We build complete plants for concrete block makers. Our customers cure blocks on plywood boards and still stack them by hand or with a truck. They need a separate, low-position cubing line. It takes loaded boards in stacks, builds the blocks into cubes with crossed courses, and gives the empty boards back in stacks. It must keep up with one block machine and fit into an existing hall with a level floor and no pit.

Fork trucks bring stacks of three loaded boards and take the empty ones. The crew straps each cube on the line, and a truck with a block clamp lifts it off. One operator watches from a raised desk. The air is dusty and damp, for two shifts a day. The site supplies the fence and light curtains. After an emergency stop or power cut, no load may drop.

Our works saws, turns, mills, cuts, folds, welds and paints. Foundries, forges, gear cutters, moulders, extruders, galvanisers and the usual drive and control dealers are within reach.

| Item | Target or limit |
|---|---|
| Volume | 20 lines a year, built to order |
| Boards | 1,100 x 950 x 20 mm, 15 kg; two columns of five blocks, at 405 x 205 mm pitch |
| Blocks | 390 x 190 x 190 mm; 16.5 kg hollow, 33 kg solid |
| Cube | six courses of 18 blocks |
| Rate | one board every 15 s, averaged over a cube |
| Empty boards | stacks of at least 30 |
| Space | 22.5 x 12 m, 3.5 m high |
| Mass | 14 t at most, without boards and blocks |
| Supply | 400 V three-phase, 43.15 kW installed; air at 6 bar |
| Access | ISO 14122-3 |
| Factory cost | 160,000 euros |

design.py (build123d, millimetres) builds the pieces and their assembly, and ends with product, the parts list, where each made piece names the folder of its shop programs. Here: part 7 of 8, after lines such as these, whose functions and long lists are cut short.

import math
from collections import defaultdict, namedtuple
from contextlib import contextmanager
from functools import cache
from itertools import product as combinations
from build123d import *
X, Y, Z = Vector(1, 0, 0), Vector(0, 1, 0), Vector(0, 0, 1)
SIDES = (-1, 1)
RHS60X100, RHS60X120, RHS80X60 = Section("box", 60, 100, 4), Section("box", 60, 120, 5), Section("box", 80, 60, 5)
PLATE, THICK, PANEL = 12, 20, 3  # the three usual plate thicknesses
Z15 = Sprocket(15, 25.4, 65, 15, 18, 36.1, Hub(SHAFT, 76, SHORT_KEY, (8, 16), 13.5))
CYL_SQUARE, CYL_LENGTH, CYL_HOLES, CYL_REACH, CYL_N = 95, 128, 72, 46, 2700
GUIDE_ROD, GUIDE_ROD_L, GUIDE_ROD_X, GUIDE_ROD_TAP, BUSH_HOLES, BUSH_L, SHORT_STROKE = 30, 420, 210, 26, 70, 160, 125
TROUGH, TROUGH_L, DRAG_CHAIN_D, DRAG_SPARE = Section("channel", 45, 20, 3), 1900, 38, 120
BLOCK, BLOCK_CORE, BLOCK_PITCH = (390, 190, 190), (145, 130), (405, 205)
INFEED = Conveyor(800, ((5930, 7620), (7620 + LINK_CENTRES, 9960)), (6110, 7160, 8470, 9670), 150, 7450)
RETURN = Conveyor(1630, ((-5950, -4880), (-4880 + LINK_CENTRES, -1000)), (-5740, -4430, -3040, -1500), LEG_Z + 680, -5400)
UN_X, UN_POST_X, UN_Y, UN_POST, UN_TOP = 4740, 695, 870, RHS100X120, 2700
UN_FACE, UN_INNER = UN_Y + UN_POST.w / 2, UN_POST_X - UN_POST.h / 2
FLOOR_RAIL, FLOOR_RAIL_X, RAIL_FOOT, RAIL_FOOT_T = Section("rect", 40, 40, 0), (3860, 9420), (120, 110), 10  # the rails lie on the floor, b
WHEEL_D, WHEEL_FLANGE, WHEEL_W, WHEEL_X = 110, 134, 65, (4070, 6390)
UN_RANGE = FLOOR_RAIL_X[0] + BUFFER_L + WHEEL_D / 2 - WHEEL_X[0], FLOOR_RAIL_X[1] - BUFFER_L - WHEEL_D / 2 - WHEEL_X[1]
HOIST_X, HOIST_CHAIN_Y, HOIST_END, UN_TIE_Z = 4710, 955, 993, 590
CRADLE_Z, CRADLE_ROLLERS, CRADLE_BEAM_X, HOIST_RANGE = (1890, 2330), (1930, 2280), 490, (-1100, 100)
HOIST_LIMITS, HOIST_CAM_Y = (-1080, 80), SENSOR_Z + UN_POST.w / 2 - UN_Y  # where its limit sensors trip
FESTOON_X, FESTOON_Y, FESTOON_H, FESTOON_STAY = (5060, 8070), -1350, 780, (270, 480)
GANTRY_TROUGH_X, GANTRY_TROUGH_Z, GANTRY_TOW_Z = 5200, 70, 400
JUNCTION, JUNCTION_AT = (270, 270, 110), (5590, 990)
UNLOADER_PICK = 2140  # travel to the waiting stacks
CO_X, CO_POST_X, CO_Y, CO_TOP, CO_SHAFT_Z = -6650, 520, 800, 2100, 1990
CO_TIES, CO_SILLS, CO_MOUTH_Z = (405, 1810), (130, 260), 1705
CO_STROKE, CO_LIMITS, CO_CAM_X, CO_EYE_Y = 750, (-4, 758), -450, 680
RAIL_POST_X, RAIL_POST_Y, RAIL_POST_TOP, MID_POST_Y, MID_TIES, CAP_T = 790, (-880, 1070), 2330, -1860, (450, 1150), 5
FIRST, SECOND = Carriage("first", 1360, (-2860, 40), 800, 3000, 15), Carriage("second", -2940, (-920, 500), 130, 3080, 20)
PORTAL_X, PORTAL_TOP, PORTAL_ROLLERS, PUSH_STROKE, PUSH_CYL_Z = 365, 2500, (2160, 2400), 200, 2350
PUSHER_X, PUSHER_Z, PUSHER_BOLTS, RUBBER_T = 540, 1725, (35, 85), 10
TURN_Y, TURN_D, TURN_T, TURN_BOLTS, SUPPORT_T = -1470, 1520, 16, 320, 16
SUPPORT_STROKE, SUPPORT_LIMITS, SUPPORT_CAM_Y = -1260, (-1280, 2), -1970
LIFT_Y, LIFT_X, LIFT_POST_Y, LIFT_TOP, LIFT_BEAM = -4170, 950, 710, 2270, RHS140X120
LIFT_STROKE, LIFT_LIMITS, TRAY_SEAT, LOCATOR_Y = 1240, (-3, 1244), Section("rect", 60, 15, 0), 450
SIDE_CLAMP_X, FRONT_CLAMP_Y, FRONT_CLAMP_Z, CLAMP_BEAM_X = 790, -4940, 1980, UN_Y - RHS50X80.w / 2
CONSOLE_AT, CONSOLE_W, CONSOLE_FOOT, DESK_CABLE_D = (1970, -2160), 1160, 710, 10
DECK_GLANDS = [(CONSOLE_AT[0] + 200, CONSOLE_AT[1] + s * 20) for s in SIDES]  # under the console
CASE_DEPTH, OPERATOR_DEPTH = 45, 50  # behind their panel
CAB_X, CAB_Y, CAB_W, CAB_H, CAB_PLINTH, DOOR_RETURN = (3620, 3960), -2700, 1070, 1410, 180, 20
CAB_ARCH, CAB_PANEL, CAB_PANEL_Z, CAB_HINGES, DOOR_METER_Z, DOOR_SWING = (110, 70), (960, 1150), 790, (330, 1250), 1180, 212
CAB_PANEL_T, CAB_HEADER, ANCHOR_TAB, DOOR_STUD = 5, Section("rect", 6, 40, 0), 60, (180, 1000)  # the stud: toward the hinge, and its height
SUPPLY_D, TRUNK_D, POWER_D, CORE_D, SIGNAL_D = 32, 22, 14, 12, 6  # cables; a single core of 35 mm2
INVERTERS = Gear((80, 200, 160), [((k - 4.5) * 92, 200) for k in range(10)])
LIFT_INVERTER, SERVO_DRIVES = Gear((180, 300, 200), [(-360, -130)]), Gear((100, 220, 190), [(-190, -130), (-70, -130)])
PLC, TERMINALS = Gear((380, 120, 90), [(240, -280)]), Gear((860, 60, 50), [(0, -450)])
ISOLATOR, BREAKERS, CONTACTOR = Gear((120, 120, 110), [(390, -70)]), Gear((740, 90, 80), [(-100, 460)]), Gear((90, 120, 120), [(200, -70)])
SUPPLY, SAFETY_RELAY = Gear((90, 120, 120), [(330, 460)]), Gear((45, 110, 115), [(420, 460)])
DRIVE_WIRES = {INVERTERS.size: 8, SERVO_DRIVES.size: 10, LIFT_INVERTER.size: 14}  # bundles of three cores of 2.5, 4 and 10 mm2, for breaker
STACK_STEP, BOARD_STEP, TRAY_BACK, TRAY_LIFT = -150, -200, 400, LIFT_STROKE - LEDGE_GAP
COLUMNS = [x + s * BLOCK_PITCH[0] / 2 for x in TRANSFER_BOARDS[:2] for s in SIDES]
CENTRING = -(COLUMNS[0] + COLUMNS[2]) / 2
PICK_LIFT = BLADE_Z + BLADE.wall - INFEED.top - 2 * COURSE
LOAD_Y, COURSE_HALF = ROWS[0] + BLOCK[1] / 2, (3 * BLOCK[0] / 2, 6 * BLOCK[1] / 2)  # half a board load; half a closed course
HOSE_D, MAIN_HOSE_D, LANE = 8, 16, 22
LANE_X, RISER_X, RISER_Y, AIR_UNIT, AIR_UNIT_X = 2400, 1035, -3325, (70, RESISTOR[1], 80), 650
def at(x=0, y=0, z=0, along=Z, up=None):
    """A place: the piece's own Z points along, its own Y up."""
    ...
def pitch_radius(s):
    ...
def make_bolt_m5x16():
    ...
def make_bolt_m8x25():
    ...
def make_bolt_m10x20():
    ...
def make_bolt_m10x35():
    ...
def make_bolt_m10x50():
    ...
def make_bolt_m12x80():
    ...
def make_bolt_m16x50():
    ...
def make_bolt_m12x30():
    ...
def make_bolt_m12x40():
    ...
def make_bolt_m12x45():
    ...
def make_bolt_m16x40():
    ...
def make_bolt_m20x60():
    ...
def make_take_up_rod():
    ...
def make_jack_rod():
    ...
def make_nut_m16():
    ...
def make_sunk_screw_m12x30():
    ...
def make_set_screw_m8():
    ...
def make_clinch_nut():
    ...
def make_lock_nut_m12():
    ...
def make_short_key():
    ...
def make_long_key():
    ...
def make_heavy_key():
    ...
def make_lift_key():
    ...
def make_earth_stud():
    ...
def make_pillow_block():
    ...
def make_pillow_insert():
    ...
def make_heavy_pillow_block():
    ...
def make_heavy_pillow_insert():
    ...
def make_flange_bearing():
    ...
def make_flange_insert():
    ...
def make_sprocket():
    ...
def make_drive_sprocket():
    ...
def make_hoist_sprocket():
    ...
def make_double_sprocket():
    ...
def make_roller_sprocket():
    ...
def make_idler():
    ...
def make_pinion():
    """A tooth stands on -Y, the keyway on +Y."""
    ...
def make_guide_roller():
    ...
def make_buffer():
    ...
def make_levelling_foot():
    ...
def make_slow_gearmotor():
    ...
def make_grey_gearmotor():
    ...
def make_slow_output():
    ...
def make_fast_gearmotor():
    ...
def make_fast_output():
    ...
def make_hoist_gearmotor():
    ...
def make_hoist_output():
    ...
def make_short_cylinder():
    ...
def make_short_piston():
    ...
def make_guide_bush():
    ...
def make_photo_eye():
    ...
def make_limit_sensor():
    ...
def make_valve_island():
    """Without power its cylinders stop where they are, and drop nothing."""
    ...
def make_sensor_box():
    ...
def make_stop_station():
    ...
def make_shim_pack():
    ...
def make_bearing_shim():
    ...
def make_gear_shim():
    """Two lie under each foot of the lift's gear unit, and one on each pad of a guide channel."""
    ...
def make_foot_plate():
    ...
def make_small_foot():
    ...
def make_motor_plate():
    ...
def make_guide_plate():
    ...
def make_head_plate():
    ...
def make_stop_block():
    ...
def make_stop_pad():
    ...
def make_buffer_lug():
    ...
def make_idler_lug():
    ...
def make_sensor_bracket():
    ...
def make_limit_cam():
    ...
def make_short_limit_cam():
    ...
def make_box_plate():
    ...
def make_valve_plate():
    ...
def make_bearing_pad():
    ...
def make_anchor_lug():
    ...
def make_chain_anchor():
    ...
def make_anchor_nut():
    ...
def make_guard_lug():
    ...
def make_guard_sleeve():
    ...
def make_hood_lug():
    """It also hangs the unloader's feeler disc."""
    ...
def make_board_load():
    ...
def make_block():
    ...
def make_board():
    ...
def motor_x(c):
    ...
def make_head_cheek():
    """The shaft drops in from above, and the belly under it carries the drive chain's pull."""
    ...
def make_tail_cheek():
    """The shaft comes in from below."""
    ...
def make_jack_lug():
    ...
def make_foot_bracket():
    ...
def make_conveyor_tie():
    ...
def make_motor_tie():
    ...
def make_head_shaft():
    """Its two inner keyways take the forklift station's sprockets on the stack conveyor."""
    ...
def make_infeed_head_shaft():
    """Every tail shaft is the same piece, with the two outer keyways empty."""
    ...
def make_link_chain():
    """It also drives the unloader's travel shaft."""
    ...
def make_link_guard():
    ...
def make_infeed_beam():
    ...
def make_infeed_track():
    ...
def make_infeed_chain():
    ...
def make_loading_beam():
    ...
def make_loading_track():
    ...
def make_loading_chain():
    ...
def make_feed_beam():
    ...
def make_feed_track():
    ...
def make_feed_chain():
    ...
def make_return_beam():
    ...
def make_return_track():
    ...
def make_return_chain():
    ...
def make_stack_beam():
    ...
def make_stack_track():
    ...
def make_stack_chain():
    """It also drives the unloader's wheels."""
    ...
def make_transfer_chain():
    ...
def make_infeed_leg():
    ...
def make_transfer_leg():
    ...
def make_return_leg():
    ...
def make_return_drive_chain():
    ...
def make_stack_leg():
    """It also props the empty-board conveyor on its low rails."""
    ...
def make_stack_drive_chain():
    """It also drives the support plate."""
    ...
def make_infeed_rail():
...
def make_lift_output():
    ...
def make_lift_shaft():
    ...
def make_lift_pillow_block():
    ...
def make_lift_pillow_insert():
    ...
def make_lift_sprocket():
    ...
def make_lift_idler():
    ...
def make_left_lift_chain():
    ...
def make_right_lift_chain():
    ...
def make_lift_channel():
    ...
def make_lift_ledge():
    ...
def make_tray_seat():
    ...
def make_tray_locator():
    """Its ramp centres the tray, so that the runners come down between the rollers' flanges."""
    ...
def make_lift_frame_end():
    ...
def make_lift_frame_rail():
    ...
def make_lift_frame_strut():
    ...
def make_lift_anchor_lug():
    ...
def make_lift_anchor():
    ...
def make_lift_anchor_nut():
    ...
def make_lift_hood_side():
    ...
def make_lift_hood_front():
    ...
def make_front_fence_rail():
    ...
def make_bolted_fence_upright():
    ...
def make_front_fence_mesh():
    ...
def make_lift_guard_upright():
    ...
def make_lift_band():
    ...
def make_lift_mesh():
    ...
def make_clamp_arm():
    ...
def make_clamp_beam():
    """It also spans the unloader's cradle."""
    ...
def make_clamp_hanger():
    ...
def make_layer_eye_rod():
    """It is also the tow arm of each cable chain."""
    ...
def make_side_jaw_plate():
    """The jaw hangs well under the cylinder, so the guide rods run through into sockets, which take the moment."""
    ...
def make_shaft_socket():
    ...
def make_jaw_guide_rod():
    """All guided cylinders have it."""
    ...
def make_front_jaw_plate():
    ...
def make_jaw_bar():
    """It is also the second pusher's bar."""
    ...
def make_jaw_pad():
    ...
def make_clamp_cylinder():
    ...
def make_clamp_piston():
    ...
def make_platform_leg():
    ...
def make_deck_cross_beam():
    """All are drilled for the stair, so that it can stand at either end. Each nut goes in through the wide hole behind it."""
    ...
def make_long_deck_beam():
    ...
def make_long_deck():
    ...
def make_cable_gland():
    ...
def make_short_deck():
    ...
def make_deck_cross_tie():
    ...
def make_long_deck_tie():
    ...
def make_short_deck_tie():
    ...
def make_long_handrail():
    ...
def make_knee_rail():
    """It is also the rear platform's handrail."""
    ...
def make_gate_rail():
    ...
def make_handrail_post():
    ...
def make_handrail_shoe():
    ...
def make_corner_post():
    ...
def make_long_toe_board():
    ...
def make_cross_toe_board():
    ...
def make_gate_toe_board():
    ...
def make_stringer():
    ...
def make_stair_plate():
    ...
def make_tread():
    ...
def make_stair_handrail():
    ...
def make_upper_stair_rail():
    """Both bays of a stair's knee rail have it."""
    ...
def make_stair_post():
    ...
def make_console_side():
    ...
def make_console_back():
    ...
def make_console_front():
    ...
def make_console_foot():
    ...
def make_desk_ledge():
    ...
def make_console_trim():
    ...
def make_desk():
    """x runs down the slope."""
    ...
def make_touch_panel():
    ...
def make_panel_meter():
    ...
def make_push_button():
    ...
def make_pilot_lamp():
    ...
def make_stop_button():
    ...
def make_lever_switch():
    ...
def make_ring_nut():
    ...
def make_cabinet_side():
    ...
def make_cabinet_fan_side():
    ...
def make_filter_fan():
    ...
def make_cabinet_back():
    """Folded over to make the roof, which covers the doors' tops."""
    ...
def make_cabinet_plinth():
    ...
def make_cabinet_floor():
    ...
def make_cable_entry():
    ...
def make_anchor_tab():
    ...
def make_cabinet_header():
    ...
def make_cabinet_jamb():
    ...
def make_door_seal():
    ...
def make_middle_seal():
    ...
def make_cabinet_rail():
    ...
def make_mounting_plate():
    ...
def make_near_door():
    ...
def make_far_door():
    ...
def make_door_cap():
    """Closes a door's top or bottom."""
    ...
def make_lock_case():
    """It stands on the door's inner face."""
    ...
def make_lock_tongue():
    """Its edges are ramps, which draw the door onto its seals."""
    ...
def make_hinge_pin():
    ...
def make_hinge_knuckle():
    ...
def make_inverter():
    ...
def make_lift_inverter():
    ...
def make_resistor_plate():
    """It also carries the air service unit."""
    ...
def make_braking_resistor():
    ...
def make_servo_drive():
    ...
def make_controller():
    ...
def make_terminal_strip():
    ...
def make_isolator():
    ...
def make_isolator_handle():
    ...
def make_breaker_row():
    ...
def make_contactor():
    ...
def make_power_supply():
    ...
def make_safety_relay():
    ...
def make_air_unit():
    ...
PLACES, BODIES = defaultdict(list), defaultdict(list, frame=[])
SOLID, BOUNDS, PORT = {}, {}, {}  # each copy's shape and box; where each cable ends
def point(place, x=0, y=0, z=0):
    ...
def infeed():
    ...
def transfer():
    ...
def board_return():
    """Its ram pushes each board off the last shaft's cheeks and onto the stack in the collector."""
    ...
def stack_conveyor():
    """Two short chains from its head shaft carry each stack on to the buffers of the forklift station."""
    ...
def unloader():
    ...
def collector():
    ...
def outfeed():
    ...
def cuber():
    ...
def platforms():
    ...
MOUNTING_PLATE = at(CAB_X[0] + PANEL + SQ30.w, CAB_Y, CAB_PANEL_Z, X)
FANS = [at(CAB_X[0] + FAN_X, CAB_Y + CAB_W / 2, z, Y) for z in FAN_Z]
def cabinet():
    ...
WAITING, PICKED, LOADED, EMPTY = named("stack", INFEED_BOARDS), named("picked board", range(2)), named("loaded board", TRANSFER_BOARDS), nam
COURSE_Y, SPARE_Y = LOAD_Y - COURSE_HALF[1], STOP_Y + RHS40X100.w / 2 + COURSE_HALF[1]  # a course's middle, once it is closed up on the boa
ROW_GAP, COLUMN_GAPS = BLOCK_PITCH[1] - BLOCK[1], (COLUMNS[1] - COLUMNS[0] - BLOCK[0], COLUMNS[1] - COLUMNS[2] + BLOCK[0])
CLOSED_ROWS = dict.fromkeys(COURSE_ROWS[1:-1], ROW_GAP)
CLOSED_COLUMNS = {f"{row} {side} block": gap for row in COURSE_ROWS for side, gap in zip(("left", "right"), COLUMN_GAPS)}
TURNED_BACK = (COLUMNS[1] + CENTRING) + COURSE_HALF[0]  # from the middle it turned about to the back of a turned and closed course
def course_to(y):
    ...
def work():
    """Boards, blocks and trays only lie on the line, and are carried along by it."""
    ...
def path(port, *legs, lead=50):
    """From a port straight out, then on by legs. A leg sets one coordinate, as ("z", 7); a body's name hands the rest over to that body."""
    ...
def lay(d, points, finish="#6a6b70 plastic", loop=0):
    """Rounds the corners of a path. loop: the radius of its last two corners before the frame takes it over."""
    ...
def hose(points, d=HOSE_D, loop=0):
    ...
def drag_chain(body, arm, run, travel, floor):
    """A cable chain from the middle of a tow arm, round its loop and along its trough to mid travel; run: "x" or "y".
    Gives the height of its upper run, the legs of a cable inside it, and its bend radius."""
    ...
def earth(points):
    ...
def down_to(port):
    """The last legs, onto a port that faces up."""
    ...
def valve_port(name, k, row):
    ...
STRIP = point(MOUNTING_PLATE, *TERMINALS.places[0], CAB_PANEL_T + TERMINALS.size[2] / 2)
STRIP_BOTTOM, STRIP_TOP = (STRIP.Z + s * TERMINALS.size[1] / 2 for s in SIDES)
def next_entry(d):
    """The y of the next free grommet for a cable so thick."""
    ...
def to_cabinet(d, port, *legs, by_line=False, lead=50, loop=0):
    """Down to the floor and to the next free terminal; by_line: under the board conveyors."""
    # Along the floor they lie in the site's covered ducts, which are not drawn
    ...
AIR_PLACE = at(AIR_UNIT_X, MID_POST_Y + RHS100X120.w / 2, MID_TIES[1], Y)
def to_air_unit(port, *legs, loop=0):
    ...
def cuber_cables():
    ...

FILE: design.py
def line_cables():
    for name, (x, y) in zip(("touch panel", "stop button"), DECK_GLANDS):
        to_cabinet(DESK_CABLE_D, PORT[name], ("x", x), ("y", y))
    for k, port in enumerate(PORT["board ram"]):
        hose(path(port * at(-9, 0, -6, -X), *down_to(valve_port("ram valves", 1, k)), lead=80 + 15 * k))
    aside = lambda k, d: (("x", motor_x(RETURN) - 200 - 15 * k), ("z", d / 2))
    to_cabinet(SIGNAL_D, valve_port("ram valves", 3, -1), *aside(0, SIGNAL_D), by_line=True)
    to_air_unit(valve_port("ram valves", 2, -1), *aside(1, HOSE_D), ("x", -RAIL_POST_X - 200), ("y", MID_POST_Y + 220))
    to_cabinet(POWER_D, PORT["board collector"], ("z", POWER_D / 2), ("x", CO_X - CO_POST_X - 130), by_line=True)
    below, above = (PORT["collector box"][s] for s in SIDES)
    to_cabinet(SIGNAL_D, below[0], by_line=True)
    into = lambda k: (("x", above[k].position.X), ("z", 620 + 15 * k), *down_to(above[k]))
    lay(SIGNAL_D, path(PORT["collector eye"], ("z", CO_TIES[1] - 80), ("y", CO_Y + 90), *into(0), lead=15))
    for k, end in ((2, "upper"), (3, "lower")):
        lay(SIGNAL_D, path(PORT[f"collector {end} limit"], *into(k), lead=20))
    to_cabinet(SIGNAL_D, PORT["collector stop"], ("x", CO_X - CO_POST_X - 150), by_line=True)
    to_cabinet(SIGNAL_D, PORT["infeed stop"], ("z", 300), ("x", INFEED.legs[-1] - 110), by_line=True)
    to_cabinet(SIGNAL_D, PORT["station eye"], by_line=True, lead=25)
    for name in ("stack conveyor", "board return", "transfer", "infeed"):
        to_cabinet(POWER_D, PORT[name], by_line=True)
        for k in (1, 2):
            to_cabinet(SIGNAL_D, PORT[f"{name} eye {k}"], by_line=True, lead=25)


def unloader_cables():
    travel, hoist = "unloader travel", "unloader hoist"
    box_x, box_top, box_bottom = JUNCTION_AT[0] - JUNCTION[0] / 2, JUNCTION_AT[1] + JUNCTION[1] / 2, JUNCTION_AT[1] - JUNCTION[1] / 2
    to_box = lambda k, x=15: (("y", -UN_FACE - 16 - 17 * k), ("x", box_x + x), ("z", box_top))
    lay(POWER_D, path((travel, PORT[hoist]), ("z", UN_TOP + 12), *to_box(0)))
    lay(POWER_D, path((travel, PORT[travel]), ("z", UN_TOP + 12), ("x", HOIST_X + 170), *to_box(1)))
    for k, end in ((2, "lower"), (3, "upper")):
        lay(SIGNAL_D, path((travel, PORT[f"hoist {end} limit"]), *to_box(k), lead=70))
    lay(SIGNAL_D, path((travel, PORT["travel limit"]), ("x", box_x + 50), ("z", box_bottom)))
    bight = lambda k: (("y", HOIST_CAM_Y + 32 + 12 * k), ("x", UN_X + CRADLE_BEAM_X + 70), ("z", CRADLE_Z[1] - 620), ("x", box_x + 65), travel, ("z", UN_TOP - 140))
    lay(SIGNAL_D, path((hoist, valve_port("blade valves", 3, -1)), *bight(0), *to_box(4, 65)))
    lay(SIGNAL_D, path((hoist, PORT["stack top eye"]), ("z", CRADLE_Z[1] + 120), *down_to(valve_port("blade valves", 3, 1))))
    for n, name in enumerate(("near blade", "far blade")):
        for k, port in enumerate(PORT[name]):
            hose(path((hoist, port * at(9, 0, -6, X)), ("y", (100 + 20 * k) * SIDES[n]), ("z", CRADLE_Z[1] + 130 + 15 * k), *down_to(valve_port("blade valves", n, k)), lead=50))
    # The gantry's cable and hose run in a cable chain beside the low gantry
    high, legs, r = drag_chain(travel, Vector(UN_X + UN_POST_X, GANTRY_TROUGH_Y, GANTRY_TOW_Z), "x", UN_RANGE, GANTRY_TROUGH_Z)
    trail = lambda d, k: (("z", high), ("y", GANTRY_TROUGH_Y + (-7, 12)[k]), *legs, ("x", GANTRY_TROUGH_X + TROUGH_L + 150), ("z", d / 2), ("y", FESTOON_Y + 170 + 25 * k), ("x", FLOOR_RAIL_X[0] - 150 - 25 * k))
    to_cabinet(TRUNK_D, (travel, at(box_x + 200, -UN_FACE - 80, box_bottom, -Z)), *trail(TRUNK_D, 0), loop=r)
    to_air_unit((hoist, valve_port("blade valves", 2, -1)), *bight(1), ("y", -UN_FACE - 30), ("z", box_top + 60), ("x", box_x + JUNCTION[0] + 35), *trail(HOSE_D, 1), loop=r)


def cabinet_wires():
    """The supply through isolator and contactor to the breakers, and from each breaker to its drive; each drive and the controller to the terminals."""
    foot = lambda g, place, s=-1, aside=0: MOUNTING_PLATE * at(place[0] + aside, place[1] + s * g.size[1] / 2, 40, Y * s)
    end = lambda g, s, aside=0: foot(g, g.places[0], s, aside)
    onto = lambda port, rise=28: (("y", port.position.Y), ("z", port.position.Z + rise), *down_to(port))
    wire = lambda points, d=SIGNAL_D + 2: lay(d, points, "#8a8a8a plastic")
    front = CAB_X[1] - 75
    to_strip = ("x", front), ("z", STRIP_TOP + 50), ("x", STRIP.X + 10), ("z", STRIP_TOP)
    for k, phase in enumerate((-25, 0, 25)):
        wire(path(end(ISOLATOR, -1, phase), *to_strip, lead=45), CORE_D)
        wire(path(end(ISOLATOR, 1, phase), *down_to(end(CONTACTOR, 1, -phase)), lead=34 + 14 * k), CORE_D)
        wire(path(end(CONTACTOR, -1, phase), ("x", front - 26), *onto(end(BREAKERS, 1, CONTACTOR.places[0][0] - BREAKERS.places[0][0] + phase), 45), lead=45), CORE_D)
    drives = sorted(((place, g) for g in (INVERTERS, LIFT_INVERTER, SERVO_DRIVES) for place in g.places), key=lambda d: d[0][0])
    for k, (place, g) in enumerate(drives):
        breaker = end(BREAKERS, -1, (k - (len(drives) - 1) / 2) * 54)
        wire(path(breaker, *[("x", front - 12)] * (g is not INVERTERS), *onto(foot(g, place, 1), 70 if g is INVERTERS else 28), lead=45), DRIVE_WIRES[g.size])
        wire(path(foot(g, place), *to_strip, lead=28), DRIVE_WIRES[g.size])
    for g in (SUPPLY, SAFETY_RELAY):
        wire(path(end(g, -1), *to_strip, lead=28))
    wire(path(end(PLC, -1, -40), ("z", STRIP_TOP), lead=28))
    wire(path(end(ISOLATOR, 1, 48), ("x", front - 12), *onto(end(SUPPLY, 1), 40), lead=28))
    wire(path(end(SAFETY_RELAY, -1, -12), ("x", front - 12), *onto(end(CONTACTOR, 1, -39), 75), lead=28))


def panel_wires():
    """Each of the desk's operators to the touch panel's inputs and outputs; fans, door meters and earth studs to the terminals."""
    panel = PORT["touch panel"]
    for port in PORT["desk"]:
        x, y, _ = (panel.inverse() * port).position
        lay(SIGNAL_D, [("frame", p) for p in (port.position, point(panel, x, y, 35), point(panel, x / 6, y / 6, 35), point(panel, x / 6, y / 6))], "#8a8a8a plastic")
    to_strip = lambda y: (("z", STRIP_TOP + 60), ("y", CAB_Y + y), ("x", STRIP.X - 10), ("z", STRIP_TOP))
    for k, fan in enumerate(FANS):
        lay(SIGNAL_D, path(fan * at(-101, 60, -CASE_DEPTH, -Z), *to_strip(400 - 15 * k), lead=15 + 10 * k), "#8a8a8a plastic")
    for s, name in zip(SIDES, ("near door", "far door")):
        lay(SIGNAL_D, path((name, PORT[name]), ("y", CAB_Y + s * (CAB_W / 2 - 85)), ("z", DOOR_METER_Z - 60), "frame", *to_strip(s * 340), lead=15), "#8a8a8a plastic")
        earth(path((name, PORT[name + " earth"]), ("z", DOOR_STUD[1] - 60), ("y", CAB_Y + s * (CAB_W / 2 - 50)), "frame", *to_strip(s * 370), lead=30))
    earth(path(PORT["cabinet earth"], *to_strip(-300), lead=30))


def supplies():
    """Mains and air come up from the site's floor ducts; each braking resistor joins its hoist's inverter at the terminals."""
    lay(SUPPLY_D, path(at(STRIP.X, next_entry(SUPPLY_D), 0), ("z", STRIP_BOTTOM)), "black rubber")
    for port in PORT["resistors"]:
        lay(POWER_D, path(port, ("z", 60), ("y", next_entry(POWER_D)), ("x", STRIP.X), ("z", STRIP_BOTTOM)))
    first, second = PORT["resistor link"]
    lay(POWER_D, path(first, ("x", first.position.X - 40), ("y", second.position.Y), ("x", second.position.X), ("z", second.position.Z), lead=60))
    inlet = point(AIR_PLACE, 0, -AIR_UNIT[1] / 2, 58)
    hose(path(at(inlet.X, inlet.Y, 0), ("z", inlet.Z)), MAIN_HOSE_D)


def wiring():
    supplies()
    cuber_cables()
    line_cables()
    unloader_cables()
    cabinet_wires()
    panel_wires()


def chain_turn(mm):
    """Degrees of a conveyor's head shaft for so much travel."""
    return math.degrees(mm / pitch_radius(Z15))


def pushed_to(c, face):
    return face - c.y + c.reach


def pushing(c, face, back):
    """The pusher's face there, and the course ahead of it; back: from the course's joint to its rear face."""
    return {f"{c.name} carriage": pushed_to(c, face), **course_to(face - back)}


HAND_OVER, CLEAR_OF_TURN = FIRST.y + FIRST.range[0] - FIRST.reach, TURN_Y + math.hypot(COLUMNS[2] + CENTRING + BLOCK[0] / 2, COURSE_HALF[1]) + 20
SIDE_JAW_FACE = SIDE_CLAMP_X - CYL_REACH - (THICK + RHS60X120.w) / 2 - RUBBER_T
FRONT_JAW_FACE = FRONT_CLAMP_Y + CYL_REACH + THICK + RHS60X120.w + RUBBER_T
CLOSING = {"first carriage": pushed_to(FIRST, LOAD_Y - len(CLOSED_ROWS) * ROW_GAP), "layer.slide": -len(CLOSED_ROWS) * ROW_GAP, **CLOSED_ROWS}
SHOW = [{"move": move, "seconds": seconds} for seconds, move in (
    (0.7, {"infeed": chain_turn(STACK_STEP), **dict.fromkeys(WAITING, STACK_STEP), "transfer": chain_turn(CENTRING), **dict.fromkeys(LOADED, CENTRING),
           "board return": chain_turn(BOARD_STEP), **dict.fromkeys(EMPTY, BOARD_STEP), "stack conveyor": chain_turn(BOARD_STEP), "board stack": BOARD_STEP,
           "unloader travel": UNLOADER_PICK + STACK_STEP, "cube lift": LIFT_STROKE, "lift tray": TRAY_LIFT, "second pusher": PUSH_STROKE, "layer stop": PUSH_STROKE,
           "first carriage": pushed_to(FIRST, LOAD_Y), "outfeed": -math.degrees(TRAY_BACK / WHEEL_D * 2), "cube tray": TRAY_BACK}),
    (0.2, CLOSING),
    (0.7, {**pushing(FIRST, SPARE_Y + COURSE_HALF[1], COURSE_HALF[1]), "unloader hoist": -PICK_LIFT, "board collector": CO_STROKE}),
    (0.3, {"layer stop": 0, "near blade": -SHORT_STROKE, "far blade": -SHORT_STROKE, "board ram": SHORT_STROKE}),
    (0.3, {**pushing(FIRST, TURN_Y + COURSE_HALF[1], COURSE_HALF[1]), "board ram": 0}),
    (0.3, {"first carriage": pushed_to(FIRST, CLEAR_OF_TURN)}),
    (0.7, {"turntable": 90, "layer.turn": 90, "spare row.turn": 90, "unloader hoist": 0, **dict.fromkeys(PICKED, PICK_LIFT)}),
    (0.2, {"first carriage": pushed_to(FIRST, TURN_Y + TURNED_BACK - COLUMN_GAPS[1])}),
    (0.2, {**pushing(FIRST, TURN_Y + TURNED_BACK - COLUMN_GAPS[0], TURNED_BACK), **CLOSED_COLUMNS}),
    (0.7, {**pushing(FIRST, HAND_OVER, TURNED_BACK), "outfeed": 0, "cube tray": 0}),
    (0.7, {"support plate": SUPPORT_STROKE, **course_to(HAND_OVER - TURNED_BACK + SUPPORT_STROKE), "first carriage": 0, "second carriage": pushed_to(SECOND, HAND_OVER + SUPPORT_STROKE + 10)}),
    (0.3, {"second pusher": 0, "first pusher": PUSH_STROKE}),
    (0.3, {**pushing(SECOND, LIFT_Y + COURSE_HALF[0], TURNED_BACK), "front clamp": LIFT_Y - COURSE_HALF[0] - FRONT_JAW_FACE}),
    (0.3, dict.fromkeys(("left clamp", "right clamp"), SIDE_JAW_FACE - COURSE_HALF[1])),
    (0.6, {"support plate": 0, "board collector": CO_STROKE / 2}),
)]

if __name__ == "__main__":
    for station in (infeed, transfer, board_return, collector, stack_conveyor, outfeed, cuber, platforms, cabinet, work, unloader, wiring):
        station()

    assembly = Compound(children=[
        *[place * make_infeed_beam() for place in PLACES["Infeed beam"]],  # Infeed beam
        *[place * make_loading_beam() for place in PLACES["Loading beam"]],  # Loading beam
        *[place * make_infeed_leg() for place in PLACES["Infeed leg"]],  # Infeed leg
        *[place * make_foot_bracket() for place in PLACES["Foot bracket"]],  # Foot bracket
        *[place * make_infeed_rail() for place in PLACES["Infeed rail"]],  # Infeed rail
        *[place * make_infeed_middle_rail() for place in PLACES["Infeed middle rail"]],  # Infeed middle rail
        *[place * make_transfer_rail() for place in PLACES["Transfer rail"]],  # Transfer rail
        *[place * make_conveyor_tie() for place in PLACES["Conveyor tie"]],  # Conveyor tie
        *[place * make_infeed_track() for place in PLACES["Infeed track"]],  # Infeed track
        *[place * make_loading_track() for place in PLACES["Loading track"]],  # Loading track
        *[place * make_tail_cheek() for place in PLACES["Tail cheek"]],  # Tail cheek
        *[place * make_jack_lug() for place in PLACES["Jack lug"]],  # Jack lug
        *[place * make_head_cheek() for place in PLACES["Head cheek"]],  # Head cheek
        *[place * make_motor_tie() for place in PLACES["Motor tie"]],  # Motor tie
        *[place * make_motor_plate() for place in PLACES["Motor plate"]],  # Motor plate
        *[place * make_earth_stud() for place in PLACES["Earth stud"]],  # Earth stud
        *[place * make_sensor_bracket() for place in PLACES["Sensor bracket"]],  # Sensor bracket
        *[place * make_fence_arm() for place in PLACES["Fence arm"]],  # Fence arm
        *[place * make_fence_post() for place in PLACES["Fence post"]],  # Fence post
        *[place * make_fence_rail() for place in PLACES["Fence rail"]],  # Fence rail
        *[place * make_guard_lug() for place in PLACES["Guard lug"]],  # Guard lug
        *[place * make_box_plate() for place in PLACES["Box plate"]],  # Box plate
        *[place * make_levelling_foot() for place in PLACES["Levelling foot"]],  # Levelling foot
        *[place * make_infeed_head_shaft() for place in PLACES["Infeed head shaft"]],  # Infeed head shaft
        *[place * make_short_key() for place in PLACES["Short key"]],  # Short key
        *[place * make_sprocket() for place in PLACES["Sprocket"]],  # Sprocket
        *[place * make_set_screw_m8() for place in PLACES["Set screw m8"]],  # Set screw m8
        *[place * make_flange_bearing() for place in PLACES["Flange bearing"]],  # Flange bearing
        *[place * make_flange_insert() for place in PLACES["Flange insert"]],  # Flange insert
        *[place * make_bolt_m12x45() for place in PLACES["Bolt m12x45"]],  # Bolt m12x45
        *[place * make_lock_nut_m12() for place in PLACES["Lock nut m12"]],  # Lock nut m12
        *[place * make_bolt_m12x80() for place in PLACES["Bolt m12x80"]],  # Bolt m12x80
        *[place * make_long_key() for place in PLACES["Long key"]],  # Long key
        *[place * make_drive_sprocket() for place in PLACES["Drive sprocket"]],  # Drive sprocket

        *[place * make_bolt_m12x30() for place in PLACES["Bolt m12x30"]],  # Bolt m12x30
        *[place * make_slow_gearmotor() for place in PLACES["Slow gearmotor"]],  # Slow gearmotor
        *[place * make_slow_output() for place in PLACES["Slow output"]],  # Slow output
        *[place * make_bolt_m12x40() for place in PLACES["Bolt m12x40"]],  # Bolt m12x40
        *[place * make_roller_chain() for place in PLACES["Roller chain"]],  # Roller chain
        *[place * make_link_chain() for place in PLACES["Link chain"]],  # Link chain
        *[place * make_infeed_chain() for place in PLACES["Infeed chain"]],  # Infeed chain
        *[place * make_loading_chain() for place in PLACES["Loading chain"]],  # Loading chain
        *[place * make_photo_eye() for place in PLACES["Photo eye"]],  # Photo eye
        *[place * make_stop_station() for place in PLACES["Stop station"]],  # Stop station
        *[place * make_bolt_m5x16() for place in PLACES["Bolt m5x16"]],  # Bolt m5x16
        *[place * make_link_guard() for place in PLACES["Link guard"]],  # Link guard
        *[place * make_bolt_m10x20() for place in PLACES["Bolt m10x20"]],  # Bolt m10x20
        *[place * make_transfer_beam() for place in PLACES["Transfer beam"]],  # Transfer beam
        *[place * make_transfer_leg() for place in PLACES["Transfer leg"]],  # Transfer leg
        *[place * make_return_rail() for place in PLACES["Return rail"]],  # Return rail
        *[place * make_transfer_short_rail() for place in PLACES["Transfer short rail"]],  # Transfer short rail
        *[place * make_transfer_track() for place in PLACES["Transfer track"]],  # Transfer track
        *[place * make_roller_strip() for place in PLACES["Roller strip"]],  # Roller strip
        *[place * make_guide_arm() for place in PLACES["Guide arm"]],  # Guide arm
        *[place * make_board_guide() for place in PLACES["Board guide"]],  # Board guide
        *[place * make_guide_nose() for place in PLACES["Guide nose"]],  # Guide nose
        *[place * make_side_roller() for place in PLACES["Side roller"]],  # Side roller
        *[place * make_head_shaft() for place in PLACES["Head shaft"]],  # Head shaft
        *[place * make_fast_gearmotor() for place in PLACES["Fast gearmotor"]],  # Fast gearmotor
        *[place * make_fast_output() for place in PLACES["Fast output"]],  # Fast output
        *[place * make_return_drive_chain() for place in PLACES["Return drive chain"]],  # Return drive chain
        *[place * make_transfer_chain() for place in PLACES["Transfer chain"]],  # Transfer chain
        *[place * make_feed_beam() for place in PLACES["Feed beam"]],  # Feed beam
        *[place * make_return_beam() for place in PLACES["Return beam"]],  # Return beam
        *[place * make_return_leg() for place in PLACES["Return leg"]],  # Return leg
        *[place * make_return_last_rail() for place in PLACES["Return last rail"]],  # Return last rail
        *[place * make_feed_track() for place in PLACES["Feed track"]],  # Feed track
        *[place * make_return_track() for place in PLACES["Return track"]],  # Return track
        *[place * make_stack_leg() for place in PLACES["Stack leg"]],  # Stack leg
        *[place * make_knee_brace() for place in PLACES["Knee brace"]],  # Knee brace
        *[place * make_board_ear() for place in PLACES["Board ear"]],  # Board ear
        *[place * make_guide_plate() for place in PLACES["Guide plate"]],  # Guide plate
        *[place * make_valve_plate() for place in PLACES["Valve plate"]],  # Valve plate
        *[place * make_double_sprocket() for place in PLACES["Double sprocket"]],  # Double sprocket
        *[place * make_feed_chain() for place in PLACES["Feed chain"]],  # Feed chain
        *[place * make_return_chain() for place in PLACES["Return chain"]],  # Return chain
        *[place * make_short_cylinder() for place in PLACES["Short cylinder"]],  # Short cylinder
        *[place * make_short_piston() for place in PLACES["Short piston"]],  # Short piston
        *[place * make_bolt_m10x35() for place in PLACES["Bolt m10x35"]],  # Bolt m10x35
        *[place * make_guide_bush() for place in PLACES["Guide bush"]],  # Guide bush
        *[place * make_bolt_m8x25() for place in PLACES["Bolt m8x25"]],  # Bolt m8x25
        *[place * make_head_plate() for place in PLACES["Head plate"]],  # Head plate
        *[place * make_ram_finger() for place in PLACES["Ram finger"]],  # Ram finger
        *[place * make_jaw_guide_rod() for place in PLACES["Jaw guide rod"]],  # Jaw guide rod
        *[place * make_valve_island() for place in PLACES["Valve island"]],  # Valve island
        *[place * make_collector_post() for place in PLACES["Collector post"]],  # Collector post
        *[place * make_collector_foot() for place in PLACES["Collector foot"]],  # Collector foot
        *[place * make_collector_beam() for place in PLACES["Collector beam"]],  # Collector beam
        *[place * make_collector_tie() for place in PLACES["Collector tie"]],  # Collector tie
        *[place * make_collector_sill() for place in PLACES["Collector sill"]],  # Collector sill
        *[place * make_jack_bar() for place in PLACES["Jack bar"]],  # Jack bar
        *[place * make_idler_lug() for place in PLACES["Idler lug"]],  # Idler lug
        *[place * make_stop_pad() for place in PLACES["Stop pad"]],  # Stop pad
        *[place * make_flange_pad() for place in PLACES["Flange pad"]],  # Flange pad
        *[place * make_collector_eye_arm() for place in PLACES["Collector eye arm"]],  # Collector eye arm
        *[place * make_hood_lug() for place in PLACES["Hood lug"]],  # Hood lug
        *[place * make_jack_rod() for place in PLACES["Jack rod"]],  # Jack rod
        *[place * make_nut_m16() for place in PLACES["Nut m16"]],  # Nut m16
        *[place * make_jack_motor_plate() for place in PLACES["Jack motor plate"]],  # Jack motor plate
        *[place * make_grey_gearmotor() for place in PLACES["Grey gearmotor"]],  # Grey gearmotor
        *[place * make_limit_sensor() for place in PLACES["Limit sensor"]],  # Limit sensor
        *[place * make_collector_rail() for place in PLACES["Collector rail"]],  # Collector rail
        *[place * make_cradle_spine() for place in PLACES["Cradle spine"]],  # Cradle spine
        *[place * make_collector_end() for place in PLACES["Collector end"]],  # Collector end
        *[place * make_collector_arm() for place in PLACES["Collector arm"]],  # Collector arm
        *[place * make_anchor_lug() for place in PLACES["Anchor lug"]],  # Anchor lug
        *[place * make_collector_yoke() for place in PLACES["Collector yoke"]],  # Collector yoke
        *[place * make_limit_cam() for place in PLACES["Limit cam"]],  # Limit cam
        *[place * make_guide_roller() for place in PLACES["Guide roller"]],  # Guide roller
        *[place * make_collector_channel() for place in PLACES["Collector channel"]],  # Collector channel
        *[place * make_stop_block() for place in PLACES["Stop block"]],  # Stop block
        *[place * make_bolt_m16x50() for place in PLACES["Bolt m16x50"]],  # Bolt m16x50
        *[place * make_collector_shaft() for place in PLACES["Collector shaft"]],  # Collector shaft
        *[place * make_idler() for place in PLACES["Idler"]],  # Idler
        *[place * make_chain_anchor() for place in PLACES["Chain anchor"]],  # Chain anchor
        *[place * make_anchor_nut() for place in PLACES["Anchor nut"]],  # Anchor nut
        *[place * make_collector_link_chain() for place in PLACES["Collector link chain"]],  # Collector link chain
        *[place * make_collector_drive_chain() for place in PLACES["Collector drive chain"]],  # Collector drive chain
        *[place * make_sensor_box() for place in PLACES["Sensor box"]],  # Sensor box
        *[place * make_collector_guard_upright() for place in PLACES["Collector guard upright"]],  # Collector guard upright
        *[place * make_guard_sleeve() for place in PLACES["Guard sleeve"]],  # Guard sleeve
        *[place * make_collector_guard_rail() for place in PLACES["Collector guard rail"]],  # Collector guard rail
        *[place * make_collector_guard_bar() for place in PLACES["Collector guard bar"]],  # Collector guard bar
        *[place * make_collector_mesh() for place in PLACES["Collector mesh"]],  # Collector mesh
        *[place * make_collector_band() for place in PLACES["Collector band"]],  # Collector band
        *[place * make_bolt_m10x50() for place in PLACES["Bolt m10x50"]],  # Bolt m10x50
        *[place * make_collector_hood_side() for place in PLACES["Collector hood side"]],  # Collector hood side
        *[place * make_collector_hood_end() for place in PLACES["Collector hood end"]],  # Collector hood end
        *[place * make_stack_beam() for place in PLACES["Stack beam"]],  # Stack beam
        *[place * make_stack_track() for place in PLACES["Stack track"]],  # Stack track
        *[place * make_table_rail() for place in PLACES["Table rail"]],  # Table rail
        *[place * make_table_leg() for place in PLACES["Table leg"]],  # Table leg
        *[place * make_table_beam() for place in PLACES["Table beam"]],  # Table beam
        *[place * make_skid_post() for place in PLACES["Skid post"]],  # Skid post
        *[place * make_skid() for place in PLACES["Skid"]],  # Skid
        *[place * make_station_track() for place in PLACES["Station track"]],  # Station track
        *[place * make_buffer_lug() for place in PLACES["Buffer lug"]],  # Buffer lug
        *[place * make_stack_drive_chain() for place in PLACES["Stack drive chain"]],  # Stack drive chain
        *[place * make_stack_chain() for place in PLACES["Stack chain"]],  # Stack chain
        *[place * make_buffer() for place in PLACES["Buffer"]],  # Buffer
        *[place * make_station_chain() for place in PLACES["Station chain"]],  # Station chain
        *[place * make_outfeed_end() for place in PLACES["Outfeed end"]],  # Outfeed end
        *[place * make_outfeed_beam() for place in PLACES["Outfeed beam"]],  # Outfeed beam
        *[place * make_outfeed_strip() for place in PLACES["Outfeed strip"]],  # Outfeed strip
        *[place * make_outfeed_tie() for place in PLACES["Outfeed tie"]],  # Outfeed tie
        *[place * make_sleeper() for place in PLACES["Sleeper"]],  # Sleeper
        *[place * make_end_post() for place in PLACES["End post"]],  # End post
        *[place * make_end_post_cap() for place in PLACES["End post cap"]],  # End post cap
        *[place * make_pedestal() for place in PLACES["Pedestal"]],  # Pedestal
        *[place * make_roller_shaft() for place in PLACES["Roller shaft"]],  # Roller shaft
        *[place * make_roller_wheel() for place in PLACES["Roller wheel"]],  # Roller wheel
        *[place * make_roller_tube() for place in PLACES["Roller tube"]],  # Roller tube
        *[place * make_heavy_pillow_block() for place in PLACES["Heavy pillow block"]],  # Heavy pillow block
        *[place * make_heavy_pillow_insert() for place in PLACES["Heavy pillow insert"]],  # Heavy pillow insert
        *[place * make_heavy_key() for place in PLACES["Heavy key"]],  # Heavy key
        *[place * make_roller_sprocket() for place in PLACES["Roller sprocket"]],  # Roller sprocket
        *[place * make_bolt_m16x40() for place in PLACES["Bolt m16x40"]],  # Bolt m16x40
        *[place * make_chain_guard() for place in PLACES["Chain guard"]],  # Chain guard
        *[place * make_lift_post() for place in PLACES["Lift post"]],  # Lift post
        *[place * make_foot_plate() for place in PLACES["Foot plate"]],  # Foot plate
        *[place * make_lift_post_cap() for place in PLACES["Lift post cap"]],  # Lift post cap
        *[place * make_lift_side_beam() for place in PLACES["Lift side beam"]],  # Lift side beam
        *[place * make_lift_stub() for place in PLACES["Lift stub"]],  # Lift stub
        *[place * make_table_side_beam() for place in PLACES["Table side beam"]],  # Table side beam
        *[place * make_lift_sill() for place in PLACES["Lift sill"]],  # Lift sill
        *[place * make_channel_pad() for place in PLACES["Channel pad"]],  # Channel pad
        *[place * make_lift_front_beam() for place in PLACES["Lift front beam"]],  # Lift front beam
        *[place * make_middle_beam() for place in PLACES["Middle beam"]],  # Middle beam
        *[place * make_middle_tie() for place in PLACES["Middle tie"]],  # Middle tie
        *[place * make_bearing_pad() for place in PLACES["Bearing pad"]],  # Bearing pad
        *[place * make_support_motor_tie() for place in PLACES["Support motor tie"]],  # Support motor tie
        *[place * make_channel_stub() for place in PLACES["Channel stub"]],  # Channel stub
        *[place * make_support_channel() for place in PLACES["Support channel"]],  # Support channel
        *[place * make_lift_bearing_pad() for place in PLACES["Lift bearing pad"]],  # Lift bearing pad
        *[place * make_lift_idler_lug() for place in PLACES["Lift idler lug"]],  # Lift idler lug
        *[place * make_clamp_arm() for place in PLACES["Clamp arm"]],  # Clamp arm
        *[place * make_clamp_hanger() for place in PLACES["Clamp hanger"]],  # Clamp hanger
        *[place * make_clamp_beam() for place in PLACES["Clamp beam"]],  # Clamp beam
        *[place * make_layer_eye_rod() for place in PLACES["Layer eye rod"]],  # Layer eye rod
        *[place * make_front_rail_beam() for place in PLACES["Front rail beam"]],  # Front rail beam
        *[place * make_rear_rail_beam() for place in PLACES["Rear rail beam"]],  # Rear rail beam
        *[place * make_rail_stub() for place in PLACES["Rail stub"]],  # Rail stub
        *[place * make_rail_post() for place in PLACES["Rail post"]],  # Rail post
        *[place * make_rail_post_cap() for place in PLACES["Rail post cap"]],  # Rail post cap
        *[place * make_rear_rail_bar() for place in PLACES["Rear rail bar"]],  # Rear rail bar
        *[place * make_front_rack_back() for place in PLACES["Front rack back"]],  # Front rack back
        *[place * make_front_rail_bar() for place in PLACES["Front rail bar"]],  # Front rail bar
        *[place * make_cable_shelf() for place in PLACES["Cable shelf"]],  # Cable shelf
        *[place * make_stop_beam() for place in PLACES["Stop beam"]],  # Stop beam
        *[place * make_slew_plate() for place in PLACES["Slew plate"]],  # Slew plate
        *[place * make_bridge_bearer() for place in PLACES["Bridge bearer"]],  # Bridge bearer
        *[place * make_bridge_bar() for place in PLACES["Bridge bar"]],  # Bridge bar
        *[place * make_bridge_pad() for place in PLACES["Bridge pad"]],  # Bridge pad
        *[place * make_rear_fence_rail() for place in PLACES["Rear fence rail"]],  # Rear fence rail
        *[place * make_fence_upright() for place in PLACES["Fence upright"]],  # Fence upright
        *[place * make_rear_fence_mesh() for place in PLACES["Rear fence mesh"]],  # Rear fence mesh
        *[place * make_end_fence_rail() for place in PLACES["End fence rail"]],  # End fence rail
        *[place * make_end_fence_mesh() for place in PLACES["End fence mesh"]],  # End fence mesh
        *[place * make_name_plate() for place in PLACES["Name plate"]],  # Name plate
        *[place * make_gear_bearer() for place in PLACES["Gear bearer"]],  # Gear bearer
        *[place * make_gear_plate() for place in PLACES["Gear plate"]],  # Gear plate
        *[place * make_resistor_plate() for place in PLACES["Resistor plate"]],  # Resistor plate
        *[place * make_air_unit() for place in PLACES["Air unit"]],  # Air unit
        *[place * make_bearing_shim() for place in PLACES["Bearing shim"]],  # Bearing shim
        *[place * make_pinion_shaft() for place in PLACES["Pinion shaft"]],  # Pinion shaft
        *[place * make_pillow_block() for place in PLACES["Pillow block"]],  # Pillow block
        *[place * make_pillow_insert() for place in PLACES["Pillow insert"]],  # Pillow insert
        *[place * make_pinion() for place in PLACES["Pinion"]],  # Pinion
        *[place * make_support_plate() for place in PLACES["Support plate"]],  # Support plate
        *[place * make_support_runner() for place in PLACES["Support runner"]],  # Support runner
        *[place * make_short_limit_cam() for place in PLACES["Short limit cam"]],  # Short limit cam
        *[place * make_front_rack() for place in PLACES["Front rack"]],  # Front rack
        *[place * make_shim_pack() for place in PLACES["Shim pack"]],  # Shim pack
        *[place * make_slew_drive() for place in PLACES["Slew drive"]],  # Slew drive
        *[place * make_slew_ring() for place in PLACES["Slew ring"]],  # Slew ring
        *[place * make_turntable() for place in PLACES["Turntable"]],  # Turntable
        *[place * make_sunk_screw_m12x30() for place in PLACES["Sunk screw m12x30"]],  # Sunk screw m12x30
        *[place * make_front_bridge() for place in PLACES["Front bridge"]],  # Front bridge
        *[place * make_rear_bridge() for place in PLACES["Rear bridge"]],  # Rear bridge
        *[place * make_long_cylinder() for place in PLACES["Long cylinder"]],  # Long cylinder
        *[place * make_long_piston() for place in PLACES["Long piston"]],  # Long piston
        *[place * make_gate_hanger() for place in PLACES["Gate hanger"]],  # Gate hanger
        *[place * make_gate_bar() for place in PLACES["Gate bar"]],  # Gate bar
        *[place * make_clamp_cylinder() for place in PLACES["Clamp cylinder"]],  # Clamp cylinder
        *[place * make_clamp_piston() for place in PLACES["Clamp piston"]],  # Clamp piston
        *[place * make_side_jaw_plate() for place in PLACES["Side jaw plate"]],  # Side jaw plate
        *[place * make_jaw_bar() for place in PLACES["Jaw bar"]],  # Jaw bar
        *[place * make_jaw_pad() for place in PLACES["Jaw pad"]],  # Jaw pad
        *[place * make_shaft_socket() for place in PLACES["Shaft socket"]],  # Shaft socket
        *[place * make_front_jaw_plate() for place in PLACES["Front jaw plate"]],  # Front jaw plate
        *[place * make_gear_shim() for place in PLACES["Gear shim"]],  # Gear shim
        *[place * make_lift_gearmotor() for place in PLACES["Lift gearmotor"]],  # Lift gearmotor
        *[place * make_lift_output() for place in PLACES["Lift output"]],  # Lift output
        *[place * make_lift_key() for place in PLACES["Lift key"]],  # Lift key
        *[place * make_lift_sprocket() for place in PLACES["Lift sprocket"]],  # Lift sprocket
        *[place * make_bolt_m20x60() for place in PLACES["Bolt m20x60"]],  # Bolt m20x60
        *[place * make_lift_idler() for place in PLACES["Lift idler"]],  # Lift idler
        *[place * make_lift_ledge() for place in PLACES["Lift ledge"]],  # Lift ledge
        *[place * make_tray_seat() for place in PLACES["Tray seat"]],  # Tray seat
        *[place * make_tray_locator() for place in PLACES["Tray locator"]],  # Tray locator
        *[place * make_lift_frame_rail() for place in PLACES["Lift frame rail"]],  # Lift frame rail
        *[place * make_lift_frame_strut() for place in PLACES["Lift frame strut"]],  # Lift frame strut
        *[place * make_lift_frame_end() for place in PLACES["Lift frame end"]],  # Lift frame end
        *[place * make_lift_anchor_lug() for place in PLACES["Lift anchor lug"]],  # Lift anchor lug
        *[place * make_lift_channel() for place in PLACES["Lift channel"]],  # Lift channel
        *[place * make_lift_shaft() for place in PLACES["Lift shaft"]],  # Lift shaft
        *[place * make_lift_pillow_block() for place in PLACES["Lift pillow block"]],  # Lift pillow block
        *[place * make_lift_pillow_insert() for place in PLACES["Lift pillow insert"]],  # Lift pillow insert
        *[place * make_left_lift_chain() for place in PLACES["Left lift chain"]],  # Left lift chain
        *[place * make_lift_anchor() for place in PLACES["Lift anchor"]],  # Lift anchor
        *[place * make_lift_anchor_nut() for place in PLACES["Lift anchor nut"]],  # Lift anchor nut
        *[place * make_right_lift_chain() for place in PLACES["Right lift chain"]],  # Right lift chain
        *[place * make_rear_rack() for place in PLACES["Rear rack"]],  # Rear rack
        *[place * make_carriage_tube() for place in PLACES["Carriage tube"]],  # Carriage tube
        *[place * make_servo_plate() for place in PLACES["Servo plate"]],  # Servo plate
        *[place * make_carriage_side() for place in PLACES["Carriage side"]],  # Carriage side
        *[place * make_portal_bracket() for place in PLACES["Portal bracket"]],  # Portal bracket
        *[place * make_cylinder_shelf() for place in PLACES["Cylinder shelf"]],  # Cylinder shelf
        *[place * make_first_servo() for place in PLACES["First servo"]],  # First servo
        *[place * make_first_servo_output() for place in PLACES["First servo output"]],  # First servo output
        *[place * make_carriage_wheel() for place in PLACES["Carriage wheel"]],  # Carriage wheel
        *[place * make_portal_head() for place in PLACES["Portal head"]],  # Portal head
        *[place * make_rod_socket() for place in PLACES["Rod socket"]],  # Rod socket
        *[place * make_short_portal_leg() for place in PLACES["Short portal leg"]],  # Short portal leg
        *[place * make_long_pusher_arm() for place in PLACES["Long pusher arm"]],  # Long pusher arm
        *[place * make_parting_bar() for place in PLACES["Parting bar"]],  # Parting bar
        *[place * make_parting_blade() for place in PLACES["Parting blade"]],  # Parting blade
        *[place * make_second_servo() for place in PLACES["Second servo"]],  # Second servo
        *[place * make_second_servo_output() for place in PLACES["Second servo output"]],  # Second servo output
        *[place * make_portal_leg() for place in PLACES["Portal leg"]],  # Portal leg
        *[place * make_short_pusher_arm() for place in PLACES["Short pusher arm"]],  # Short pusher arm
        *[place * make_lift_guard_upright() for place in PLACES["Lift guard upright"]],  # Lift guard upright
        *[place * make_gantry_guard_rail() for place in PLACES["Gantry guard rail"]],  # Gantry guard rail
        *[place * make_lift_mesh() for place in PLACES["Lift mesh"]],  # Lift mesh
        *[place * make_lift_band() for place in PLACES["Lift band"]],  # Lift band
        *[place * make_lift_hood_side() for place in PLACES["Lift hood side"]],  # Lift hood side
        *[place * make_lift_hood_front() for place in PLACES["Lift hood front"]],  # Lift hood front
        *[place * make_front_fence_rail() for place in PLACES["Front fence rail"]],  # Front fence rail
        *[place * make_bolted_fence_upright() for place in PLACES["Bolted fence upright"]],  # Bolted fence upright
        *[place * make_front_fence_mesh() for place in PLACES["Front fence mesh"]],  # Front fence mesh
        *[place * make_long_deck() for place in PLACES["Long deck"]],  # Long deck
        *[place * make_platform_leg() for place in PLACES["Platform leg"]],  # Platform leg
        *[place * make_small_foot() for place in PLACES["Small foot"]],  # Small foot
        *[place * make_handrail_shoe() for place in PLACES["Handrail shoe"]],  # Handrail shoe
        *[place * make_corner_post() for place in PLACES["Corner post"]],  # Corner post
        *[place * make_deck_cross_beam() for place in PLACES["Deck cross beam"]],  # Deck cross beam
        *[place * make_deck_cross_tie() for place in PLACES["Deck cross tie"]],  # Deck cross tie
        *[place * make_long_deck_beam() for place in PLACES["Long deck beam"]],  # Long deck beam
        *[place * make_long_deck_tie() for place in PLACES["Long deck tie"]],  # Long deck tie
        *[place * make_long_handrail() for place in PLACES["Long handrail"]],  # Long handrail
        *[place * make_knee_rail() for place in PLACES["Knee rail"]],  # Knee rail
        *[place * make_long_toe_board() for place in PLACES["Long toe board"]],  # Long toe board
        *[place * make_handrail_post() for place in PLACES["Handrail post"]],  # Handrail post
        *[place * make_cross_toe_board() for place in PLACES["Cross toe board"]],  # Cross toe board
        *[place * make_gate_toe_board() for place in PLACES["Gate toe board"]],  # Gate toe board
        *[place * make_gate_rail() for place in PLACES["Gate rail"]],  # Gate rail
        *[place * make_stringer() for place in PLACES["Stringer"]],  # Stringer
        *[place * make_stair_post() for place in PLACES["Stair post"]],  # Stair post
        *[place * make_upper_stair_rail() for place in PLACES["Upper stair rail"]],  # Upper stair rail
        *[place * make_stair_handrail() for place in PLACES["Stair handrail"]],  # Stair handrail
        *[place * make_stair_plate() for place in PLACES["Stair plate"]],  # Stair plate
        *[place * make_tread() for place in PLACES["Tread"]],  # Tread
        *[place * make_short_deck() for place in PLACES["Short deck"]],  # Short deck
        *[place * make_short_deck_tie() for place in PLACES["Short deck tie"]],  # Short deck tie
        *[place * make_cable_gland() for place in PLACES["Cable gland"]],  # Cable gland
        *[place * make_console_back() for place in PLACES["Console back"]],  # Console back
        *[place * make_console_side() for place in PLACES["Console side"]],  # Console side
        *[place * make_console_front() for place in PLACES["Console front"]],  # Console front
        *[place * make_console_trim() for place in PLACES["Console trim"]],  # Console trim
        *[place * make_console_foot() for place in PLACES["Console foot"]],  # Console foot
        *[place * make_desk_ledge() for place in PLACES["Desk ledge"]],  # Desk ledge
        *[place * make_desk() for place in PLACES["Desk"]],  # Desk
        *[place * make_clinch_nut() for place in PLACES["Clinch nut"]],  # Clinch nut
        *[place * make_push_button() for place in PLACES["Push button"]],  # Push button
        *[place * make_ring_nut() for place in PLACES["Ring nut"]],  # Ring nut
        *[place * make_pilot_lamp() for place in PLACES["Pilot lamp"]],  # Pilot lamp
        *[place * make_stop_button() for place in PLACES["Stop button"]],  # Stop button
        *[place * make_lever_switch() for place in PLACES["Lever switch"]],  # Lever switch
        *[place * make_touch_panel() for place in PLACES["Touch panel"]],  # Touch panel
        *[place * make_panel_meter() for place in PLACES["Panel meter"]],  # Panel meter
        *[place * make_cabinet_back() for place in PLACES["Cabinet back"]],  # Cabinet back
        *[place * make_cabinet_floor() for place in PLACES["Cabinet floor"]],  # Cabinet floor
        *[place * make_cabinet_rail() for place in PLACES["Cabinet rail"]],  # Cabinet rail
        *[place * make_cabinet_side() for place in PLACES["Cabinet side"]],  # Cabinet side
        *[place * make_cabinet_fan_side() for place in PLACES["Cabinet fan side"]],  # Cabinet fan side
        *[place * make_mounting_plate() for place in PLACES["Mounting plate"]],  # Mounting plate
        *[place * make_cabinet_plinth() for place in PLACES["Cabinet plinth"]],  # Cabinet plinth
        *[place * make_cabinet_header() for place in PLACES["Cabinet header"]],  # Cabinet header
        *[place * make_cabinet_jamb() for place in PLACES["Cabinet jamb"]],  # Cabinet jamb
        *[place * make_anchor_tab() for place in PLACES["Anchor tab"]],  # Anchor tab
        *[place * make_cable_entry() for place in PLACES["Cable entry"]],  # Cable entry
        *[place * make_braking_resistor() for place in PLACES["Braking resistor"]],  # Braking resistor
        *[place * make_isolator_handle() for place in PLACES["Isolator handle"]],  # Isolator handle
        *[place * make_inverter() for place in PLACES["Inverter"]],  # Inverter
        *[place * make_lift_inverter() for place in PLACES["Lift inverter"]],  # Lift inverter
        *[place * make_servo_drive() for place in PLACES["Servo drive"]],  # Servo drive
        *[place * make_controller() for place in PLACES["Controller"]],  # Controller
        *[place * make_terminal_strip() for place in PLACES["Terminal strip"]],  # Terminal strip
        *[place * make_isolator() for place in PLACES["Isolator"]],  # Isolator
        *[place * make_breaker_row() for place in PLACES["Breaker row"]],  # Breaker row
        *[place * make_contactor() for place in PLACES["Contactor"]],  # Contactor
        *[place * make_power_supply() for place in PLACES["Power supply"]],  # Power supply
        *[place * make_safety_relay() for place in PLACES["Safety relay"]],  # Safety relay
        *[place * make_near_door() for place in PLACES["Near door"]],  # Near door
        *[place * make_door_cap() for place in PLACES["Door cap"]],  # Door cap
        *[place * make_lock_case() for place in PLACES["Lock case"]],  # Lock case
        *[place * make_lock_tongue() for place in PLACES["Lock tongue"]],  # Lock tongue
        *[place * make_hinge_pin() for place in PLACES["Hinge pin"]],  # Hinge pin
        *[place * make_hinge_knuckle() for place in PLACES["Hinge knuckle"]],  # Hinge knuckle
        *[place * make_far_door() for place in PLACES["Far door"]],  # Far door
        *[place * make_middle_seal() for place in PLACES["Middle seal"]],  # Middle seal
        *[place * make_door_seal() for place in PLACES["Door seal"]],  # Door seal
        *[place * make_filter_fan() for place in PLACES["Filter fan"]],  # Filter fan
        *[place * make_board() for place in PLACES["Board"]],  # Board
        *[place * make_board_load() for place in PLACES["Board load"]],  # Board load
        *[place * make_block() for place in PLACES["Block"]],  # Block
        *[place * make_board_stack() for place in PLACES["Board stack"]],  # Board stack
        *[place * make_tray_deck() for place in PLACES["Tray deck"]],  # Tray deck
        *[place * make_tray_runner() for place in PLACES["Tray runner"]],  # Tray runner
        *[place * make_tray_bar() for place in PLACES["Tray bar"]],  # Tray bar
        *[place * make_tray_rib() for place in PLACES["Tray rib"]],  # Tray rib
        *[place * make_cube() for place in PLACES["Cube"]],  # Cube
        *[place * make_floor_rail() for place in PLACES["Floor rail"]],  # Floor rail
        *[place * make_rail_foot() for place in PLACES["Rail foot"]],  # Rail foot
        *[place * make_limit_flag() for place in PLACES["Limit flag"]],  # Limit flag
        *[place * make_festoon_post() for place in PLACES["Festoon post"]],  # Festoon post
        *[place * make_festoon_stay() for place in PLACES["Festoon stay"]],  # Festoon stay
        *[place * make_festoon_rail() for place in PLACES["Festoon rail"]],  # Festoon rail
        *[place * make_sill_top() for place in PLACES["Sill top"]],  # Sill top
        *[place * make_sill_web() for place in PLACES["Sill web"]],  # Sill web
        *[place * make_gantry_post() for place in PLACES["Gantry post"]],  # Gantry post
        *[place * make_gantry_tie() for place in PLACES["Gantry tie"]],  # Gantry tie
        *[place * make_gantry_beam() for place in PLACES["Gantry beam"]],  # Gantry beam

        *[place * make_gantry_brace() for place in PLACES["Gantry brace"]],  # Gantry brace
        *[place * make_gantry_joist() for place in PLACES["Gantry joist"]],  # Gantry joist
        *[place * make_take_up_base() for place in PLACES["Take up base"]],  # Take up base
        *[place * make_junction_plate() for place in PLACES["Junction plate"]],  # Junction plate
        *[place * make_drive_axle() for place in PLACES["Drive axle"]],  # Drive axle
        *[place * make_rail_wheel() for place in PLACES["Rail wheel"]],  # Rail wheel
        *[place * make_cradle_rail() for place in PLACES["Cradle rail"]],  # Cradle rail
        *[place * make_cradle_strut() for place in PLACES["Cradle strut"]],  # Cradle strut
        *[place * make_cradle_end() for place in PLACES["Cradle end"]],  # Cradle end
        *[place * make_feeler_disc() for place in PLACES["Feeler disc"]],  # Feeler disc
        *[place * make_gantry_channel() for place in PLACES["Gantry channel"]],  # Gantry channel
        *[place * make_blade_plate() for place in PLACES["Blade plate"]],  # Blade plate
        *[place * make_blade_hanger() for place in PLACES["Blade hanger"]],  # Blade hanger
        *[place * make_blade() for place in PLACES["Blade"]],  # Blade
        *[place * make_take_up_rod() for place in PLACES["Take up rod"]],  # Take up rod
        *[place * make_take_up_plate() for place in PLACES["Take up plate"]],  # Take up plate
        *[place * make_travel_shaft() for place in PLACES["Travel shaft"]],  # Travel shaft
        *[place * make_hoist_shaft() for place in PLACES["Hoist shaft"]],  # Hoist shaft
        *[place * make_hoist_sprocket() for place in PLACES["Hoist sprocket"]],  # Hoist sprocket
        *[place * make_hoist_gearmotor() for place in PLACES["Hoist gearmotor"]],  # Hoist gearmotor
        *[place * make_hoist_output() for place in PLACES["Hoist output"]],  # Hoist output
        *[place * make_hoist_drive_chain() for place in PLACES["Hoist drive chain"]],  # Hoist drive chain
